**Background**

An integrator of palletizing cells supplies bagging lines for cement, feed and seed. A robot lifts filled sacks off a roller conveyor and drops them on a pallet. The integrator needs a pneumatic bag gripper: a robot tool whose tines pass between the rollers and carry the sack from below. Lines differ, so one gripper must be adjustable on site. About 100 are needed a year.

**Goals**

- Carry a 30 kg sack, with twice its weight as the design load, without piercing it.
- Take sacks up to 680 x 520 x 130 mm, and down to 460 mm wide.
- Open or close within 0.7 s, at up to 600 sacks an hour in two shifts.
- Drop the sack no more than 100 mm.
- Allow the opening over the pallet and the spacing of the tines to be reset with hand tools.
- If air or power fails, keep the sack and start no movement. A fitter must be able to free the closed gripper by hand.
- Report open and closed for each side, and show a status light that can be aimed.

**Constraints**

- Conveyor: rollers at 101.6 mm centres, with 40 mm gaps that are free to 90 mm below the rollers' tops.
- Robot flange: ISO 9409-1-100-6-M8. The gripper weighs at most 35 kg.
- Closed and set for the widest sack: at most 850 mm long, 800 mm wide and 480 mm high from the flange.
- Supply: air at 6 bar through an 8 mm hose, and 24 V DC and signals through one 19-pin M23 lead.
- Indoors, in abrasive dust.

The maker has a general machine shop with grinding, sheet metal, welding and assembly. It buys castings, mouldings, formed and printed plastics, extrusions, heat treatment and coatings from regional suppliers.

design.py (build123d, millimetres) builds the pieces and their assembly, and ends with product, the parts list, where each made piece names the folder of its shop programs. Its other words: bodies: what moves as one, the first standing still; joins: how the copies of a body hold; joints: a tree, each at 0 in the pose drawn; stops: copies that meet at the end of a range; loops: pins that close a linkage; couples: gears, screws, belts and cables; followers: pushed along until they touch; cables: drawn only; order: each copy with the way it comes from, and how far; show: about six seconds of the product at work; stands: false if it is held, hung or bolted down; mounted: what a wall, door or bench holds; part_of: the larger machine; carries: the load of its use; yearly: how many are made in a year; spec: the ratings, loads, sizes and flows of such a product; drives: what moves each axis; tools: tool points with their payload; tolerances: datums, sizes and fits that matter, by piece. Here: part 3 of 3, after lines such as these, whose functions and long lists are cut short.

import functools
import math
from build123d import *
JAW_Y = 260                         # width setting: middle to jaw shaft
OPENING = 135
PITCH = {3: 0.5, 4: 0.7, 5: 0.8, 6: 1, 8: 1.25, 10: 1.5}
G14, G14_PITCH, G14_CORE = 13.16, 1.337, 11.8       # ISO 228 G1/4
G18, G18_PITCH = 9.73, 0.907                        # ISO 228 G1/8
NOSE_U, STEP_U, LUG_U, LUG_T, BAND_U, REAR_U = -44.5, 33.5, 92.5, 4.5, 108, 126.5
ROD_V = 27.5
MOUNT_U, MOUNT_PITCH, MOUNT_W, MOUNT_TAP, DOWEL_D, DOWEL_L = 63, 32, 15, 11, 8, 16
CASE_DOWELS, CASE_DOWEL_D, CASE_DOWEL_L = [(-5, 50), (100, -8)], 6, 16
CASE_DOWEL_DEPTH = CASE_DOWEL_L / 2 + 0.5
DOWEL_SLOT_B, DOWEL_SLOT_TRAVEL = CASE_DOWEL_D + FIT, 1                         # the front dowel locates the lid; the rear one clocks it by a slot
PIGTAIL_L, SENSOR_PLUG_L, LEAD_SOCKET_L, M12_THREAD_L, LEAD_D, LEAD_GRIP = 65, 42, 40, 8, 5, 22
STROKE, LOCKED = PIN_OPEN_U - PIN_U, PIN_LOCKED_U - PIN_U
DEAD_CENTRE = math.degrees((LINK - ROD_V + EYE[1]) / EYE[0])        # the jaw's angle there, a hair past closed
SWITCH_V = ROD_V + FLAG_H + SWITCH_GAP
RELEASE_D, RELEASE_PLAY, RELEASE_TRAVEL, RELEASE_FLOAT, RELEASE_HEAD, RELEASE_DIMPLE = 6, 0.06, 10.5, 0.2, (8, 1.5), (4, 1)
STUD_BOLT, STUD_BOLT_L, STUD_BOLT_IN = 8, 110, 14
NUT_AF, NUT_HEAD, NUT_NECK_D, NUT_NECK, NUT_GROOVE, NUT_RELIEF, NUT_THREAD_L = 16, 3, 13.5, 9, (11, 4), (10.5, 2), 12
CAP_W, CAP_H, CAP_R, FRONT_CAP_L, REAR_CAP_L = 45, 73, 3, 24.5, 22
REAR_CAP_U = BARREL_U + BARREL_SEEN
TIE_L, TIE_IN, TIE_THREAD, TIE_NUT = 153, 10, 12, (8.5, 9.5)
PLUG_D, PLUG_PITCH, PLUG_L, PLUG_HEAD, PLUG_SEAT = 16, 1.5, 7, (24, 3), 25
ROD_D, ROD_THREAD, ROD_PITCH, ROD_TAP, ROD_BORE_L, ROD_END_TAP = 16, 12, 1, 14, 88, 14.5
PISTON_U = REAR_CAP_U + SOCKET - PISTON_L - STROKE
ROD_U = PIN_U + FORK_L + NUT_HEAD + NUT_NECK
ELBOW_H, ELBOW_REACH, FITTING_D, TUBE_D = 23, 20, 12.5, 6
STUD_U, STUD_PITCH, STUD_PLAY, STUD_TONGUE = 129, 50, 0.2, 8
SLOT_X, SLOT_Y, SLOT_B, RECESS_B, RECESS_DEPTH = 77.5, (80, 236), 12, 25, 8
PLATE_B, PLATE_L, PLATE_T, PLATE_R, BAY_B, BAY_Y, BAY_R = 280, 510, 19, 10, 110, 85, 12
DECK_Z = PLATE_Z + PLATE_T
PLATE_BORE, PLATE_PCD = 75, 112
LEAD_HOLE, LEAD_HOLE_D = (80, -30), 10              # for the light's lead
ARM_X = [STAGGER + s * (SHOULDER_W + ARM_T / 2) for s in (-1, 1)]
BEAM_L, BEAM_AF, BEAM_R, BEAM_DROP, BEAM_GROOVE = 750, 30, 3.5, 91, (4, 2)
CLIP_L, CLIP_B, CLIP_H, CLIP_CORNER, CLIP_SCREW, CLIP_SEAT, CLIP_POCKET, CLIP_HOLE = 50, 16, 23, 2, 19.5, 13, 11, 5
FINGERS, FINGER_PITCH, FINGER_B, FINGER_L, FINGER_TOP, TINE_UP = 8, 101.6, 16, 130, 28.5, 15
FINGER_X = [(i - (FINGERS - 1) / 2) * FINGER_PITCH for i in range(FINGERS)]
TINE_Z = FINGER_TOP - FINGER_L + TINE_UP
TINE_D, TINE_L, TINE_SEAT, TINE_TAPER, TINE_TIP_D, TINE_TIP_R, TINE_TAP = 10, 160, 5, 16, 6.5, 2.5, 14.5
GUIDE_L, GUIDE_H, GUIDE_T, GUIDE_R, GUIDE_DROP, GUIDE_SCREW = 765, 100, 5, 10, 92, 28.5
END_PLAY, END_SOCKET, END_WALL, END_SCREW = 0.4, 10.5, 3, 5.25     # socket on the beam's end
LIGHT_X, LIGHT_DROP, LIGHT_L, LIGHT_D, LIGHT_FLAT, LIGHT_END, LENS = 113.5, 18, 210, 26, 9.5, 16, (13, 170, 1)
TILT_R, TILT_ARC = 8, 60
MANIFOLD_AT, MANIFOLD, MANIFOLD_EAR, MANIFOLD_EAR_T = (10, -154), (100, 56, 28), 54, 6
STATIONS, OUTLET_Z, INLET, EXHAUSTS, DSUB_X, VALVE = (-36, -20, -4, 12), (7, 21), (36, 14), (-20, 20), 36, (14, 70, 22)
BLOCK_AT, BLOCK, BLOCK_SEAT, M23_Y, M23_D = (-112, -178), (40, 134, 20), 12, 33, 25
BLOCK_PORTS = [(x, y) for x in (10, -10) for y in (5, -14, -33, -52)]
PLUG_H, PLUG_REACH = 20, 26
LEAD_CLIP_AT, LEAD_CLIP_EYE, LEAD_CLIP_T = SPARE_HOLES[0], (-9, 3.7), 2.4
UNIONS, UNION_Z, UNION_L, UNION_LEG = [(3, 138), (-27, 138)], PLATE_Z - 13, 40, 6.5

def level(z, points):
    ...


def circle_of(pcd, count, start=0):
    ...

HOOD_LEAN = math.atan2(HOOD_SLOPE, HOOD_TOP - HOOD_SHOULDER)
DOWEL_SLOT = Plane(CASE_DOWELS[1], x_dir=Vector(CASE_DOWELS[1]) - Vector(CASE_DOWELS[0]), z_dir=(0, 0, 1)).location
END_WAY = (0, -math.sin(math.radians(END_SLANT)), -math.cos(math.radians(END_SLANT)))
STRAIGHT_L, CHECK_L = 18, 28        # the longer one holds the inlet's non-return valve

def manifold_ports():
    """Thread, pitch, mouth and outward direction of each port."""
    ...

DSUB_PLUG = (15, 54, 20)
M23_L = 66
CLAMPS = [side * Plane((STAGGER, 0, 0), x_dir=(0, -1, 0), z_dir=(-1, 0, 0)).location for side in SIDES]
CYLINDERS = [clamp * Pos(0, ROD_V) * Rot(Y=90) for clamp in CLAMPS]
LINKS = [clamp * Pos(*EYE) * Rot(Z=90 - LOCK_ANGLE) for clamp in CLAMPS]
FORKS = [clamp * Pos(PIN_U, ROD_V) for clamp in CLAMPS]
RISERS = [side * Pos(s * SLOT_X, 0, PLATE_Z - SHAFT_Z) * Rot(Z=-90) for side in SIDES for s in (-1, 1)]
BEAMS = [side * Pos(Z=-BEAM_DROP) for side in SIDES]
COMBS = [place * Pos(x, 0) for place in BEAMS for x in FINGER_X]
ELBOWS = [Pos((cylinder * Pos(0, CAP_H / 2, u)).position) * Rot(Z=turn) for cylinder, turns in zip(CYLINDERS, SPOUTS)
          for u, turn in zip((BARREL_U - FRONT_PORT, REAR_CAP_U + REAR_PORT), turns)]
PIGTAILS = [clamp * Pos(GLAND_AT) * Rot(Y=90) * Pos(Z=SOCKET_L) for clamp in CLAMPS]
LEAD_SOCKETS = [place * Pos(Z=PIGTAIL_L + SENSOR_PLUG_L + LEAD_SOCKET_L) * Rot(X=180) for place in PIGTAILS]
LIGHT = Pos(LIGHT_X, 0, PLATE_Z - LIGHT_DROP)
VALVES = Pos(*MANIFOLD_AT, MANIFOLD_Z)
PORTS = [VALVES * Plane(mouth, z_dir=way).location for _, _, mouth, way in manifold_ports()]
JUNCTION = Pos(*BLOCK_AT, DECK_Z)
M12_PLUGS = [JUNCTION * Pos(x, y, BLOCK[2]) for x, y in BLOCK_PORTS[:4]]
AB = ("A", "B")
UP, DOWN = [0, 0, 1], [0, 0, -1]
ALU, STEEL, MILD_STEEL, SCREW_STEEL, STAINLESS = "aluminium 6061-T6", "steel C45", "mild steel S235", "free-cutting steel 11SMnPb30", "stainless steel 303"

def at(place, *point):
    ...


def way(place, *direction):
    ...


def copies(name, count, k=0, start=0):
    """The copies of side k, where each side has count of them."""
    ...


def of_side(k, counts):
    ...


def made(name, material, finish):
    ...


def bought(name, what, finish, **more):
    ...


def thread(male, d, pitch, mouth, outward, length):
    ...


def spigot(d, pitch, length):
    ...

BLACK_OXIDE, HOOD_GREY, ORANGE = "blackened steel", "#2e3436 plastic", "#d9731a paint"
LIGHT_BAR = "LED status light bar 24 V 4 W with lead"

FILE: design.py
pieces = {
    **made("Top plate", ALU, "aluminium"), **made("Mount plate", ALU, "aluminium"), **made("Riser", ALU, "aluminium"),
    **made("Slide stud", STEEL, "zinc steel"),
    **made("Stand-off foot", MILD_STEEL, ORANGE), **made("Stand-off tube", MILD_STEEL, ORANGE), **made("Stand-off flange", MILD_STEEL, ORANGE),
    **made("Front hood", "ABS", HOOD_GREY), **made("Rear hood", "ABS", HOOD_GREY),
    **made("Large label", "PET", "white plastic"), **made("Small label", "PET", "white plastic"), **made("Screw disc", "PET", "white plastic"),
    **made("Type label", "PET", "white plastic"), **made("Rating label", "PET", "white plastic"), **made("Band label", "PET", "white plastic"),
    **made("Warning label", "PET", "#d6d21e plastic"),
    **made("Light bracket", "stainless steel 304", "stainless steel"),
    **made("Valve plate", MILD_STEEL, "zinc steel"), **made("Valve spacer", ALU, "aluminium"),
    **made("Clamp body", ALU, "aluminium"), **made("Clamp lid", ALU, "aluminium"), **made("Side plate", "stainless steel 304", "stainless steel"),
    **made("Crankshaft", "case-hardening steel 16MnCr5", "steel"), **made("Link", "alloy steel 42CrMo4", "steel"),
    **made("Fork", "alloy steel 42CrMo4", "steel"), **made("Toggle pin", "bearing steel 100Cr6", "steel"),
    **made("Roller", "bearing steel 100Cr6", "steel"), **made("Release pin", "alloy steel 42CrMo4", "zinc steel"),
    **made("Crank pin", "bearing steel 100Cr6", "steel"), **made("Cushion spigot", STAINLESS, "stainless steel"),
    **made("Rail", "tool steel O1", "steel"), **made("Rod nut", SCREW_STEEL, "steel"), **made("Lock block", SCREW_STEEL, "steel"),
    **made("Rod", STAINLESS, "stainless steel"), **made("Piston", "acetal (POM)", "white plastic"),
    **made("Barrel", "aluminium 6063-T6", "aluminium"), **made("Front cap", ALU, "aluminium"), **made("Rear cap", ALU, "aluminium"),
    **made("Tie rod", STAINLESS, "stainless steel"), **made("Arm", STEEL, "#c4162c paint"), **made("Arm plate", "alloy steel 42CrMo4", "zinc steel"),
    **made("Beam", "aluminium 6063-T6", "aluminium"), **made("Beam cap", ALU, "aluminium"), **made("Finger", "aluminium 7075-T6", "aluminium"),
    **made("Tine", "stainless steel 420", "stainless steel"), **made("Guide plate", "aluminium 5052-H32", "aluminium"),
    **made("Side cover", "aluminium 5052-H32", "#2e3436 paint"),
    **made("Right end cap", "PA12", HOOD_GREY), **made("Left end cap", "PA12", HOOD_GREY),
    **{name: {"bought": size, "finish": BLACK_OXIDE} for name, size in {
        "Foot screw": "ISO4762 M10x25", "Slide screw": "ISO4762 M10x35", "Riser screw": "ISO4762 M10x25", "Mount screw": "ISO4762 M8x22",
        "Arm screw": "ISO4762 M6x16", "Cap screw": "ISO4762 M6x40", "Tine screw": "ISO4762 M6x25", "Shelf screw": "ISO4762 M6x25",
        "Guide screw": "ISO10642 M6x12", "Case screw": "ISO4762 M5x30", "End screw": "ISO7380 M5x10", "Bracket screw": "ISO4762 M4x10",
        "Pivot screw": "ISO4762 M4x10", "Manifold screw": "ISO4762 M4x10", "Sensor screw": "ISO4762 M4x10", "Block screw": "ISO4762 M4x20",
        "Lock screw": "ISO4026 M3x4", "Setting stud": "ROD M8x110", "Clip screw": "ISO4762 M4x10",
        "Tilt screw": "ISO4762 M3x8", "Side plate screw": "ISO7380 M3x6", "Mount washer": "ISO7089 M8"}.items()},
    **{name: {"bought": size, "finish": "stainless steel"} for name, size in {
        "Hood screw": "ISO7380 M6x12", "Piston screw": "ISO4762 M6x16", "Foot dowel": "ISO2338 8x16",
        "Mount dowel": "ISO2338 8x16", "Case dowel": "ISO2338 6x16", "Cap dowel": "ISO2338 4x10"}.items()},
    **bought("Tine pin", "DIN 7 dowel pin 3 m6 x 4", "stainless steel", material=STAINLESS),
    **bought("Lock washer", "DIN 7980 spring lock washer M6", BLACK_OXIDE, material="spring steel"),
    **bought("Tie nut", "socket sleeve nut M5", "zinc steel", material=STEEL, threads=[thread(False, 5, PITCH[5], (0, 0, 6), UP, 6)]),
    **bought("Needle bearing", "drawn-cup needle bearing HK2512, 25x32x12", "steel", material="bearing steel 100Cr6", grams=21),
    **bought("Thrust shim", "DIN 988 hardened shim 25x35x1", "steel", material="spring steel"),
    **bought("Link bush", "wrapped bronze bush 8x10x8, PTFE-lined", "bronze", material="phosphor bronze"),

    **bought("Roller bush", "wrapped bronze bush 8x10x6, PTFE-lined", "bronze", material="phosphor bronze"),
    **bought("Rod bush", "sintered bronze bush 16x22x12", "bronze", material="sintered bronze"),
    **bought("Rod seal", "ORING 16x2.5", "black rubber", material="rubber NBR"),
    **bought("Shaft seal", "ORING 25x1", "black rubber", material="rubber NBR"),
    **bought("Seat seal", "ORING 10x1.5", "black rubber", material="rubber NBR"),
    **bought("Piston seal", "NBR O-ring 46x3, stretched round the oval piston", "black rubber", material="rubber NBR"),
    **bought("Cap seal", "NBR O-ring 56x1.5, laid in the oval groove", "black rubber", material="rubber NBR"),
    **bought("Cushion seal", "cushioning lip ring 18x24x3 for pneumatic cylinders", "black rubber", material="rubber NBR"),
    **bought("Plug seal", "ORING 16x2", "black rubber", material="rubber NBR"),
    **bought("Rear plug", "flanged blanking plug M16x1.5", "aluminium", material=ALU, threads=spigot(PLUG_D, PLUG_PITCH, PLUG_L)),
    **bought("Sensor", "sensor cassette, two inductive switches, 24 V PNP, with M12 pigtail", "black plastic", material="PA6-GF30", grams=70),
    **bought("Sensor plug", "straight M12 4-pin plug of the cassette's pigtail", "#55595b plastic", material="PBT-GF30", grams=12,
             threads=[thread(True, 12, 1, (0, 0, SENSOR_PLUG_L + M12_THREAD_L), UP, M12_THREAD_L)]),
    **bought("Lead socket", "straight M12 4-pin socket of a lead", "black plastic", material="PBT-GF30", grams=12,
             threads=[thread(False, 12, 1, (0, 0, LEAD_SOCKET_L), UP, M12_THREAD_L + 1)]),
    **bought("Elbow", "push-in swivel elbow G1/4 for 6 mm tube, with meter-out flow control and vent button", "black plastic", material="PBT-GF30",
             grams=30, threads=spigot(G14, G14_PITCH, 7)),
    **bought("Y union", "push-in Y union for 6 mm tube", "black plastic", material="PBT-GF30", grams=8),
    **bought("Valve manifold", "valve manifold, four solenoid valves 24 V 1 W, the first 5/3 with closed centre, D-sub 25", "#8d9396 plastic", material=ALU, grams=480,
             threads=[thread(False, d, pitch, mouth, outward, 9) for d, pitch, mouth, outward in manifold_ports()]),
    **bought("Outlet fitting", "push-in fitting G1/8 for 6 mm tube", "nickel", material="brass C360", grams=9, threads=spigot(G18, G18_PITCH, 6)),
    **bought("Inlet fitting", "push-in fitting G1/4 for 8 mm tube, with non-return valve", "nickel", material="brass C360", grams=30, threads=spigot(G14, G14_PITCH, 6)),
    **bought("Outlet plug", "blanking plug G1/8 with seal", "nickel", material="brass C360", threads=spigot(G18, G18_PITCH, 6)),
    **bought("Silencer", "silencer G1/8", "bronze", material="sintered bronze", grams=8, threads=spigot(G18, G18_PITCH, 6)),
    **bought("Manifold vent", "push-button vent valve G1/8", "nickel", material="brass C360", grams=12, threads=spigot(G18, G18_PITCH, 6)),
    **bought("Grommet", "push-in rubber sleeve for a 10 mm hole and a 4 mm lead", "black rubber", material="rubber EPDM"),
    **bought("Lead clip", "P-clip for a 5 mm lead, M4", "black plastic", material="PA6"),
    **bought("Valve plug", "D-sub 25 plug of the valve lead", "black plastic", material="ABS", grams=30),
    **bought("Junction block", "passive junction block, eight M12 ports, M23 19-pin, 24 V 8 A", "black plastic", material="PBT-GF30", grams=230,
             threads=[thread(True, 12, 1, mouth, UP, 5) for mouth in level(BLOCK[2] + 5, BLOCK_PORTS[:4])] + [thread(True, 23, 1, (0, M23_Y, BLOCK[2] + 10), UP, 10)]),
    **bought("Supply plug", "M23 19-pin plug of the supply lead", "nickel", material="brass C360", grams=110, threads=[thread(False, 23, 1, (0, 0, 0), DOWN, 10)]),
    **bought("Port plug", "angled M12 4-pin plug of a lead", "black plastic", material="PBT-GF30", grams=15, threads=[thread(False, 12, 1, (0, 0, 0), DOWN, 5)]),
    **bought("Light bar", LIGHT_BAR, "aluminium", material=ALU, grams=170,
             threads=[thread(False, 4, PITCH[4], (0, s * LIGHT_L / 2, 0), (0, s, 0), 10) for s in (-1, 1)] +
                     [thread(False, 3, PITCH[3], (0, s * LIGHT_L / 2, TILT_R), (0, s, 0), 8) for s in (-1, 1)]),
    **bought("Light window", LIGHT_BAR, "white plastic", material="PC", grams=3),
}
pieces["Rod"]["threads"] = [thread(False, ROD_THREAD, ROD_PITCH, (0, 0, 0), DOWN, ROD_TAP)]
pieces["Rod nut"]["threads"] = [thread(True, ROD_THREAD, ROD_PITCH, (0, 0, NUT_THREAD_L), UP, NUT_THREAD_L - NUT_RELIEF[1])]
pieces["Tie rod"]["threads"] = [thread(True, 5, PITCH[5], (0, 0, z), UP, TIE_THREAD) for z in (TIE_THREAD, TIE_L)]

bodies, joints, stops, loops, couples, followers, joins, drives, tools, order = {"frame": ["Top plate-1"]}, [], [], [], [], [], [], [], [], []
WIDTH_RANGE = [SLOT_Y[0] + STUD_PITCH / 2 - (JAW_Y - STUD_U), SLOT_Y[1] - STUD_PITCH / 2 - (JAW_Y - STUD_U)]
RELEASE_RANGE = [LOCKED - RELEASE_FLOAT, LOCKED + RELEASE_TRAVEL]


def put(names, source=None, travel=30):
    names = [names] if isinstance(names, str) else names
    return {"put": names, "from": source, "travel": travel} if source else {"put": names}


def group(name, *steps):
    return {"group": name, "steps": list(steps)}


for k, side in enumerate(AB):
    clamp, n = CLAMPS[k], k + 1
    out, inward, along, back = way(clamp, -1, 0, 0), way(clamp, 1, 0, 0), way(clamp, 0, 0, -1), way(clamp, 0, 0, 1)
    carriage, jaw, slider, setting, key = (f"{name} {side}" for name in ("carriage", "jaw", "piston", "opening", "key"))
    arm_caps, arm_cap_screws = copies("Beam cap", 2, k, 2 * FINGERS), copies("Cap screw", 4, k, 4 * FINGERS)
    finger_caps, bearings, shims, rollers = copies("Beam cap", FINGERS, k), copies("Needle bearing", 2, k), copies("Thrust shim", 2, k), copies("Roller", 2, k)
    rails, shaft_seals, roller_bushes = copies("Rail", 4, k), copies("Shaft seal", 2, k), copies("Roller bush", 2, k)
    cap_seals, cover_label = copies("Cap seal", 2, k), f"Large label-{n + 2}"
    type_label, rating_label, warning_label, band_label = (f"{name} label-{n}" for name in ("Type", "Rating", "Warning", "Band"))

    bodies[carriage] = of_side(k, {
        "Clamp body": 1, "Clamp lid": 1, "Slide stud": 2, "Riser": 2, "Slide screw": 4, "Mount plate": 1, "Riser screw": 4, "Mount washer": 4,
        "Mount screw": 4, "Mount dowel": 2, "Case dowel": 2, "Case screw": 4, "Screw disc": 1, "Side plate": 1, "Side plate screw": 2,
        "Needle bearing": 2, "Thrust shim": 2, "Shaft seal": 2, "Rail": 4, "Sensor": 1, "Sensor screw": 1, "Front cap": 1, "Cap dowel": 2, "Rod bush": 1, "Rod seal": 1,
        "Barrel": 1, "Type label": 1, "Rating label": 1, "Warning label": 1, "Band label": 1, "Cap seal": 2, "Rear cap": 1, "Cushion seal": 1,
        "Tie rod": 4, "Tie nut": 4, "Rear plug": 1, "Plug seal": 1, "Elbow": 2, "Sensor plug": 1, "Lead socket": 1})
    bodies[jaw] = arm_caps + arm_cap_screws + [cover_label] + of_side(k, {
        "Crankshaft": 1, "Crank pin": 1, "Arm": 2, "Arm plate": 2, "Arm screw": 4, "Beam": 1, "Guide plate": 1, "Guide screw": 4,
        "Side cover": 1, "Right end cap": 1, "Left end cap": 1, "End screw": 2})
    bodies[f"link {side}"] = of_side(k, {"Link": 1, "Link bush": 2})
    bodies[f"fork {side}"] = of_side(k, {"Fork": 1, "Toggle pin": 1, "Roller": 2, "Roller bush": 2, "Setting stud": 1})
    bodies[f"plunger {side}"] = of_side(k, {"Piston": 1, "Piston seal": 1, "Seat seal": 1, "Lock block": 1, "Lock screw": 1})
    bodies[f"rod {side}"] = of_side(k, {"Rod": 1, "Rod nut": 1, "Cushion spigot": 1, "Piston screw": 1})
    bodies[f"release {side}"] = [f"Release pin-{n}"]

    joints += [
        {"name": f"width {side}", "type": "slide", "on": "frame", "moves": carriage, "at": at(RISERS[2 * k], STUD_U, 0, 0), "axis": out,
         "range": WIDTH_RANGE, "holds_by": [f"Slide stud-{2 * k + 1}", "Top plate-1"]},
        {"name": jaw, "type": "hinge", "on": carriage, "moves": jaw, "at": at(clamp), "axis": along, "range": [DEAD_CENTRE, OPENING]},
        {"name": f"link {side}", "type": "hinge", "on": jaw, "moves": f"link {side}", "at": at(LINKS[k]), "axis": along},
        {"name": slider, "type": "slide", "on": carriage, "moves": f"fork {side}", "at": at(FORKS[k]), "axis": inward, "range": [LOCKED, STROKE]},
        # A key in the piston screw, through the rear plug, turns the rod back along the stud: 55 turns leave 5 degrees of opening
        {"name": setting, "type": "slide", "on": f"fork {side}", "moves": f"plunger {side}", "at": at(clamp, ROD_U, ROD_V, 0), "axis": inward,
         "range": [0, STROKE]},
        {"name": key, "type": "hinge", "on": f"plunger {side}", "moves": f"rod {side}", "at": at(clamp, ROD_U, ROD_V, 0), "axis": inward,
         "range": [0, 360 * STROKE / PITCH[STUD_BOLT]], "holds_by": [f"Lock screw-{n}", f"Rod nut-{n}"]},
        # The locking fork pushes the pin out; with the cylinder vented, a tap on it drives the fork back over centre
        {"name": f"release {side}", "type": "slide", "on": carriage, "moves": f"release {side}", "at": at(clamp, NOSE_U, ROD_V, 0), "axis": inward,
         "range": RELEASE_RANGE, "holds_by": "hand"}]
    followers.append({"joint": f"release {side}", "between": [f"Release pin-{n}", f"Fork-{n}"], "pushed": True})
    loops.append({"between": [f"link {side}", f"fork {side}"], "at": at(FORKS[k]), "axis": along})
    stops += [{"joint": f"width {side}", "at": end, "between": [f"Slide stud-{2 * k + 1}", "Top plate-1"]} for end in WIDTH_RANGE]
    couples.append({"follows": setting, "drive": key, "ratio": PITCH[STUD_BOLT] / 360, "between": [f"Setting stud-{n}", f"Rod nut-{n}"]})
    stops += [{"joint": slider, "at": LOCKED, "between": [f"Fork-{n}", f"Clamp body-{n}"]}, {"joint": slider, "at": STROKE, "between": [f"Piston-{n}", f"Rear cap-{n}"]}]
    stops += [{"joint": setting, "at": 0, "between": [f"Rod nut-{n}", f"Fork-{n}"]}, {"joint": setting, "at": STROKE, "between": [f"Piston-{n}", f"Rear cap-{n}"]}]
    stops += [{"joint": f"release {side}", "at": end, "between": [f"Release pin-{n}", f"Clamp body-{n}"]} for end in RELEASE_RANGE]
    # At 6 bar the ring round the rod opens with 1,050 N and the whole piston closes with 1,170 N; each cylinder's own two needles set 0.6 s a stroke.
    # The lever is 25 to 32 mm from 20 degrees on, so the jaw has 26 to 38 N m there, and over 190 N m in its last degree.
    # The opening jaw brings 0.9 J to the cushion, which lets the piston land at under 45 mm/s; the toggle itself slows the closing jaw.
    drives.append({"joint": slider, "by": [f"Barrel-{n}", f"Piston-{n}"], "rated": 1050, "peak": 1170, "speed": round(STROKE / 0.6)})
    tools.append({"on": f"Tine-{k * FINGERS + FINGERS // 2}", "at": at(BEAMS[k], 0, -TINE_L / 2 - FINGER_B, TINE_Z), "payload_kg": 15})     # half the sack

    # Each finger slides along the beam until its cap meets the next thing on it
    marks = sorted([*zip(FINGER_X, finger_caps), *zip(ARM_X, arm_caps), (-(BEAM_L / 2 - END_SOCKET + CLIP_B / 2), f"Left end cap-{n}"),
                    (BEAM_L / 2 - END_SOCKET + CLIP_B / 2, f"Right end cap-{n}")])
    for i, (x, cap) in enumerate(zip(FINGER_X, finger_caps)):
        j, name, spot = k * FINGERS + i, f"finger {side}{i + 1}", marks.index((x, cap))
        ends = [(marks[spot + s][0] - x - s * CLIP_B, marks[spot + s][1]) for s in (-1, 1)]
        bodies[name] = of_side(j, {"Finger": 1, "Beam cap": 1, "Cap screw": 2, "Tine": 1, "Tine pin": 1, "Lock washer": 1, "Tine screw": 1})
        joints.append({"name": name, "type": "slide", "on": jaw, "moves": name, "at": at(COMBS[j], 0, BEAM_AF / 2, 0), "axis": along,
                       "range": [end for end, _ in ends], "holds_by": [cap, f"Beam-{n}"]})
        stops += [{"joint": name, "at": end, "between": [cap, other]} for end, other in ends]
        joins.append([f"Tine pin-{j + 1}", f"Finger-{j + 1}", "press"])

    joins += [[rail, f"Clamp {half}-{n}", "glue"] for rail, half in zip(rails, ("body", "body", "lid", "lid"))]     # retaining compound; the load seats them
    joins += [[bearings[0], f"Clamp body-{n}", "press"], [bearings[1], f"Clamp lid-{n}", "press"], [f"Crank pin-{n}", f"Crankshaft-{n}", "press"],
              [f"Rod bush-{n}", f"Front cap-{n}", "press"], [f"Screw disc-{n}", f"Clamp lid-{n}", "glue"], [cover_label, f"Side cover-{n}", "glue"],
              *[[film, f"Barrel-{n}", "glue"] for film in (type_label, rating_label, warning_label)], [band_label, f"Clamp body-{n}", "glue"],
              *[[bush, roller, "press"] for bush, roller in zip(roller_bushes, rollers)],
              *[[bush, f"Link-{n}", "press"] for bush in copies("Link bush", 2, k)],
              *[[pin, f"Clamp body-{n}", "press"] for pin in copies("Case dowel", 2, k)],
              *[[pin, f"Front cap-{n}", "press"] for pin in copies("Cap dowel", 2, k)],
              *[[pin, f"Mount plate-{n}", "press"] for pin in copies("Mount dowel", 2, k)],
              *[[cap, f"Beam-{n}", "clamp"] for cap in arm_caps]]

    # Tightened to: slide and riser screws 35 N m, mount screws 20, arm screws 10, cap screws 6, tine screws 5.
    # Setting stud, rod nut, piston screw and tie rods get thread locker; the elbows get thread tape. Rails, bearings and seals get KP2K-20 grease.
    order += [
        group(f"link {side}", put(f"Link-{n}"), put(copies("Link bush", 2, k), back, 12)),
        *[group(roller, put(roller), put(bush, back, 12)) for roller, bush in zip(rollers, roller_bushes)],
        group(f"rod {side}", put(f"Rod nut-{n}"), put(f"Lock block-{n}", inward), put(f"Rod-{n}", inward), put(f"Lock screw-{n}", along, 10)),
        group(f"linkage {side}", put(f"Crankshaft-{n}"), put(f"@link {side}", UP), put(f"Crank pin-{n}", back), put(f"Fork-{n}", inward),
              put(f"Toggle pin-{n}", back, 40), put(f"@{rollers[0]}", back), put(f"@{rollers[1]}", along), put(shims[0], back, 40), put(shims[1], along, 40),
              put(f"Setting stud-{n}", inward), put(f"@rod {side}", inward, 100)),
        group(f"lid {side}", put(f"Clamp lid-{n}"), put([shaft_seals[1], *rails[2:]], back), put(bearings[1], back)),
        group(f"front cap {side}", put(f"Front cap-{n}"), put(f"Rod seal-{n}", out), put(f"Rod bush-{n}", out), put(copies("Cap dowel", 2, k), out),
              put(cap_seals[0], inward)),
        group(f"piston {side}", put(f"Piston-{n}"), put(f"Seat seal-{n}", inward), put(f"Piston seal-{n}", inward)),
        group(f"rear cap {side}", put(f"Rear cap-{n}"), put([cap_seals[1], f"Cushion seal-{n}"], out), put(f"Plug seal-{n}", inward),
              put(f"Rear plug-{n}", inward)),
        group(f"connector {side}", put(f"Sensor plug-{n}"), put(f"Lead socket-{n}", inward)),
        group(f"mount {side}", put(f"Mount plate-{n}"), put(copies("Mount dowel", 2, k), DOWN)),
        group(f"side {side}", put(f"Clamp body-{n}"), put([shaft_seals[0], *rails[:2]], along), put([bearings[0], *copies("Case dowel", 2, k)], along),
              put(f"@linkage {side}", along, 60), put(f"Release pin-{n}", along, 40), put(f"@lid {side}", along, 60),
              put(copies("Case screw", 4, k), along, 45), put([f"Screw disc-{n}", f"Side plate-{n}"], along), put(copies("Side plate screw", 2, k), along),
              put(f"@front cap {side}", inward, 80), put(copies("Tie rod", 4, k), inward, 40),
              put(f"@piston {side}", inward, 40), put(f"Cushion spigot-{n}", inward), put(f"Piston screw-{n}", inward),
              put(f"Barrel-{n}", inward, 50), put(f"@rear cap {side}", inward), put(copies("Tie nut", 4, k), inward),
              put(type_label, along), put([rating_label, band_label], back), put(warning_label, UP),
              # The cassette goes into the closed clamp over the front cap, and is changed the same way
              {"put": [f"Sensor-{n}"], "path": [[0, 0, ROD_V + CAP_H / 2 + 0.5 - SWITCH_V], [100 * c for c in inward]]},
              put(f"Sensor screw-{n}", UP), put(copies("Elbow", 2, k), UP), put(f"@connector {side}", UP),
              put(f"@mount {side}", UP), put(copies("Mount washer", 4, k), UP), put(copies("Mount screw", 4, k), UP),
              put(copies("Riser", 2, k), UP), put(copies("Riser screw", 4, k), DOWN),
              put(copies("Arm", 2, k), DOWN), put(copies("Arm plate", 2, k), UP), put(copies("Arm screw", 4, k), UP),
              put(f"Beam-{n}", out), put(arm_caps, out), put(arm_cap_screws, out, 45),
              put(copies("Finger", FINGERS, k), DOWN, 60), put(finger_caps, out), put(copies("Cap screw", 2 * FINGERS, k), out, 45),
              put(copies("Tine pin", FINGERS, k), back, 10), put(copies("Tine", FINGERS, k), inward), put(copies("Lock washer", FINGERS, k), out),
              put(copies("Tine screw", FINGERS, k), out), put(f"Guide plate-{n}", inward), put(copies("Guide screw", 4, k), inward),
              {"put": [f"Side cover-{n}"], "path": [[0, 0, -1.8], [80 * c for c in out]]},      # held low, the lip passes under the caps
              put(f"Right end cap-{n}", along), put(f"Left end cap-{n}", back), put(copies("End screw", 2, k), way(BEAMS[k], *END_WAY), 15), put(cover_label, out))]

X, Y = [1, 0, 0], [0, 1, 0]
NX, NY = [-1, 0, 0], [0, -1, 0]
SLOPE_OUT = [0, math.cos(HOOD_LEAN), math.sin(HOOD_LEAN)]
joins += [["Stand-off tube-1", "Stand-off foot-1", "weld"], ["Stand-off tube-1", "Stand-off flange-1", "weld"],        # 4 mm MAG fillets, all round
          ["Large label-1", "Front hood-1", "glue"], ["Large label-2", "Rear hood-1", "glue"],
          ["Small label-1", "Front hood-1", "glue"], ["Small label-2", "Rear hood-1", "glue"],
          ["Grommet-1", "Top plate-1", "press"], ["Foot dowel-1", "Top plate-1", "press"],
          ["Light window-1", "Light bar-1", "glue"],            # one bought unit
          ["Valve plug-1", "Valve manifold-1", "press"]]        # its shell grips, and its two jack screws lock it
order += [
    group("stand-off", put("Stand-off foot-1"), put("Stand-off tube-1", UP), put("Stand-off flange-1", UP)),
    group("valves", put("Valve manifold-1"), put(copies("Outlet fitting", 2) + copies("Outlet plug", 6) + ["Inlet fitting-1"], Y),
          put(copies("Silencer", 2) + ["Manifold vent-1"], NY), put("Valve plug-1", UP)),
    group("light", put(["Light bar-1", "Light window-1"]), put("Light bracket-1", Y), put(["Pivot screw-1", "Tilt screw-1"], Y),
          put("Light bracket-2", NY), put(["Pivot screw-2", "Tilt screw-2"], NY)),
    put("Top plate-1"), put("Foot dowel-1", UP), put("@stand-off", UP), put(copies("Slide stud", 4), UP),
    # The foot screws get thread locker and 35 N m, by a ball-end driver that leans 9 degrees past the flange's rim
    *[{"put": [screw], "path": [[0, 0, 27], [x, y, 0]]} for screw, (x, y) in zip(copies("Foot screw", 4), circle_of(PLATE_PCD, 4, 45))],
    put("@light", DOWN), put(copies("Bracket screw", 4), DOWN),
    put("@side A", DOWN, 60), put(copies("Slide screw", 4, 0), DOWN, 45), put("@side B", DOWN, 150), put(copies("Slide screw", 4, 1), DOWN, 45),
    put("Valve spacer-1", UP), put("Valve plate-1", UP), put(copies("Shelf screw", 2), UP), put("@valves", UP), put(copies("Manifold screw", 2), UP),
    put("Junction block-1", UP), put(copies("Block screw", 2), UP), put(copies("Port plug", 4) + copies("Y union", 2), UP, 50),
    put(["Grommet-1", "Lead clip-1"], UP), put("Clip screw-1", UP),
    put("Front hood-1", UP, 130), put("Rear hood-1", UP, 130), put(copies("Hood screw", 2), NY), put(copies("Hood screw", 2, 2), Y),
    put(["Hood screw-3", "Hood screw-7", "Small label-2"], NX), put(["Hood screw-4", "Hood screw-8", "Small label-1"], X),
    put("Large label-1", [0, -SLOPE_OUT[1], SLOPE_OUT[2]]), put("Large label-2", SLOPE_OUT), put("Supply plug-1", UP, 80)]

# Supply: 24 V DC, 0.3 A in all, from the 2 A fuse in the robot's controller through the M23 lead to the junction block (pin 19 plus, 6 common, 12 ground).
#   Port 1, pins 2 and 4 (M23 pins 7 and 15): the open and close commands, to the two solenoids of valve 1, 24 V 1 W each, through the D-sub lead.
#   Port 2: the status light, 24 V 4 W.
#   Ports 7 and 8 (M23 pins 10, 11, 18, 1): the closed and open switches of clamps B and A, 24 V 20 mA each.
# Air: 6 bar from the robot's arm, through an 8 mm hose beside the stand-off, to the non-return valve in the manifold's inlet. Valve 1 feeds both rear ports (close)
#   or both front ports (open) through the Y unions, which hang on their tubes. The needle in each port's elbow meters the air that leaves,
#   so each jaw has its own back pressure, and the two are trimmed to run together.
# The cell's stop button cuts the 24 V: the valve springs to its closed centre, and the air shut in holds each jaw where it is, open or closed.
#   Nothing moves again without a command; locked toggles hold the sack without air, and buttons vent the cylinders and the manifold for service.
# The jaws are not guarded: they work inside the cell's fence.
def deck(x, y, z, *direction):
    """A cable's point on the frame, from the top plate's upper face."""
    return ["frame", [x, y, DECK_Z + z], list(direction)]


def carried(side, x, y, z, *direction):
    """The same, on a carriage."""
    return [f"carriage {side}", *deck(x, y, z, *direction)[1:]]


def leaving(body, place, point, direction):
    return [body, at(place, *point), way(place, *direction)]


def entering(body, place, point, direction):
    return [body, at(place, *point), [-c for c in way(place, *direction)]]


def cable(d, finish, *through):
    return {"d": d, "finish": finish, "through": list(through)}


LEAD_BLACK, TUBE_BLACK = "black rubber", "black plastic"
ports = [leaving("frame", plug, (PLUG_REACH, 0, PLUG_H), X) for plug in M12_PLUGS]
sensors = [[leaving(f"carriage {side}", socket, (0, 0, z), UP) for z in (0, LEAD_GRIP)] for side, socket in zip(AB, LEAD_SOCKETS)]
pigtails = [[leaving(f"carriage {side}", place, (0, 0, z), UP) for z in (0, PIGTAIL_L, PIGTAIL_L + LEAD_GRIP)] for side, place in zip(AB, PIGTAILS)]
spouts = [entering(f"carriage {AB[i // 2]}", elbow, (ELBOW_REACH, 0, ELBOW_H), X) for i, elbow in enumerate(ELBOWS)]
outlets = [leaving("frame", port, (0, 0, STRAIGHT_L), UP) for port in PORTS[:2]]
stems = [["frame", [x, y, UNION_Z + UNION_L], DOWN] for x, y in UNIONS]
legs = [["frame", [x + s * UNION_LEG, y, UNION_Z], DOWN] for x, y in UNIONS for s in (1, -1)]
supply = leaving("frame", JUNCTION, (0, M23_Y, BLOCK[2] + M23_L), UP)
inlet, clip_x = leaving("frame", PORTS[8], (0, 0, CHECK_L), UP), LEAD_CLIP_AT[0] + LEAD_CLIP_EYE[0]
lanes = [leg[1][0] for leg in legs]
# Slack for the whole width setting: each sensor lead has a loop under the hood, and each cylinder's tube hangs in a bight, clear of the sack
cables = [
    cable(10, LEAD_BLACK, supply, deck(*supply[1][:2], 145, *UP), deck(-145, supply[1][1], 206, -1, 0, 0.8), deck(-195, supply[1][1], 223, -1, 0, 0.1),
          deck(-245, supply[1][1], 226, *NX)),
    cable(LEAD_D, LEAD_BLACK, ports[0], deck(-53, -150, 40, *Y), deck(-66, -75, 44, -0.3, 1, 0), deck(clip_x, 25, 26, 0, 1, -0.2),
          *[deck(clip_x, LEAD_CLIP_AT[1] + s * 12, LEAD_CLIP_EYE[1], *Y) for s in (-1, 1)],
          deck(-98, 185, 25, 0.4, 1, 0.5), deck(-50, 213, 50, 1, 0, 0.4), deck(-15, 185, 70, 0, -1, 0.1), deck(-40, 146, 60, -0.5, -1, -0.7),
          deck(-48, 120, 2, *DOWN), deck(-50, 88, -50, *NY), *sensors[1]),
    cable(LEAD_D, LEAD_BLACK, ports[1], deck(-48, -193, 46, 1, 0, 0.6), deck(20, -203, 76, *X), deck(76, -168, 82, *Y), deck(40, -128, 80, -1, 0.8, -0.3),
          deck(24, -100, 40, *DOWN), deck(26, -100, -15, *DOWN), deck(44, -68, -50, 0.4, 1, 0), *sensors[0]),
    *[cable(LEAD_D, LEAD_BLACK, *ends) for ends in pigtails],
    cable(LEAD_D, LEAD_BLACK, ports[2], deck(16, -211, 46, *X), entering("frame", VALVES, (DSUB_X, -DSUB_PLUG[1] / 2, MANIFOLD[2] + 10), NY)),
    cable(4, LEAD_BLACK, ports[3], deck(45, -228, 36, *X), deck(85, -188, 32, *Y), deck(80, -58, 30, *Y), deck(*LEAD_HOLE, 2, *DOWN),
          deck(*LEAD_HOLE, -PLATE_T, *DOWN), entering("frame", LIGHT, (0.5 - LIGHT_D / 2, LEAD_HOLE[1], 0), NX)),
    cable(8, TUBE_BLACK, inlet, deck(58, -40, 30, *Y), deck(54, 18, 42, -0.3, 1, 0.3), deck(0, 56, 63, -1, 0.1, 0.4), deck(-45, 58, 92, -1, 0, 0.9)),
    cable(TUBE_D, TUBE_BLACK, outlets[0], deck(-58, -20, 30, *Y), deck(-52, 45, 36, 0.3, 1, 0.2), deck(-8, 112, 52, 0.6, 0.8, 0), stems[0]),
    cable(TUBE_D, TUBE_BLACK, outlets[1], deck(-60, -20, 42, *Y), deck(-58, 50, 48, 0.2, 1, 0), deck(-36, 110, 50, 0.4, 1, 0), stems[1]),
    cable(TUBE_D, TUBE_BLACK, legs[0], deck(lanes[0], 136, -78, *DOWN), deck(lanes[0], 104, -108, *NY), deck(lanes[0], 72, -78, *UP), spouts[0]),
    cable(TUBE_D, TUBE_BLACK, legs[1], deck(lanes[1], 132, -85, 0, -0.2, -1), deck(lanes[1], 70, -132, *NY), deck(lanes[1], -15, -132, *NY),
          carried("B", lanes[1], -68, -85, 0, -0.4, 1), spouts[2]),
    cable(TUBE_D, TUBE_BLACK, legs[2], deck(lanes[2], 96, -100, *NY), carried("A", -4, 48, -70, 0.4, -0.7, 0.8), spouts[1]),
    cable(TUBE_D, TUBE_BLACK, legs[3], deck(lanes[3], 134, -85, 0, -0.1, -1), deck(lanes[3], 96, -122, *NY), carried("B", -37, 56, -82, 0, -0.3, 1), spouts[3]),
]
# From each elbow's mouth to its side of the piston
flows = [{"of": "air", "bar": 6, "bore": 4, "in": at(ELBOWS[2 * k + i], ELBOW_REACH - 2, 0, ELBOW_H), "out": at(cylinder, 0, 15, u)}
         for k, cylinder in enumerate(CYLINDERS) for i, u in enumerate((PISTON_U - 2, REAR_CAP_U - 20))]
# The lid seats on its parting face, is located by the front dowel's hole, and is clocked by the flanks of the slot
slot_flanks = [at(DOWEL_SLOT, 0, s * DOWEL_SLOT_B / 2, -CASE_DOWEL_DEPTH / 2) for s in (-1, 1)]
tolerances = {"Clamp lid": {"general": "ISO 2768-mK", "datums": [[MOUNT_U, 0, 0], [*CASE_DOWELS[0], -CASE_DOWEL_DEPTH / 2], slot_flanks[0]],
                            "features": [{"at": flank, "place": 0.02} for flank in slot_flanks]}}

product = {
    "name": "Pneumatic bag gripper, 30 kg",
    "yearly": 100,
    "pieces": pieces, "bodies": bodies, "joins": joins, "joints": joints, "stops": stops, "loops": loops, "couples": couples, "followers": followers,
    "drives": drives, "tools": tools, "cables": cables, "order": order, "tolerances": tolerances,
    "show": [{"move": {"piston A": 48, "piston B": 48}, "seconds": 0.8},
             {"move": {"piston A": LOCKED, "piston B": LOCKED}, "seconds": 0.8},
             {"light": True, "seconds": 0.8},
             {"move": {"piston A": STROKE, "piston B": STROKE}, "seconds": 1},
             {"move": {"piston A": 0, "piston B": 0}, "seconds": 1},
             {"move": {"width A": 60, "width B": 60}, "seconds": 1},
             {"move": {"width A": 0, "width B": 0}, "seconds": 1}],
    "carries": [{"on": copies("Tine", 2 * FINGERS), "newtons": 294}],
    "stands": False, "mounted": ["Stand-off flange-1"], "part_of": "palletizing robot",
    "spec": {"grams": 29700, "size": [GUIDE_L, None, None], "volts": 24, "flows": flows, "mates": [["Stand-off flange-1", "PCD 100"]]},
}
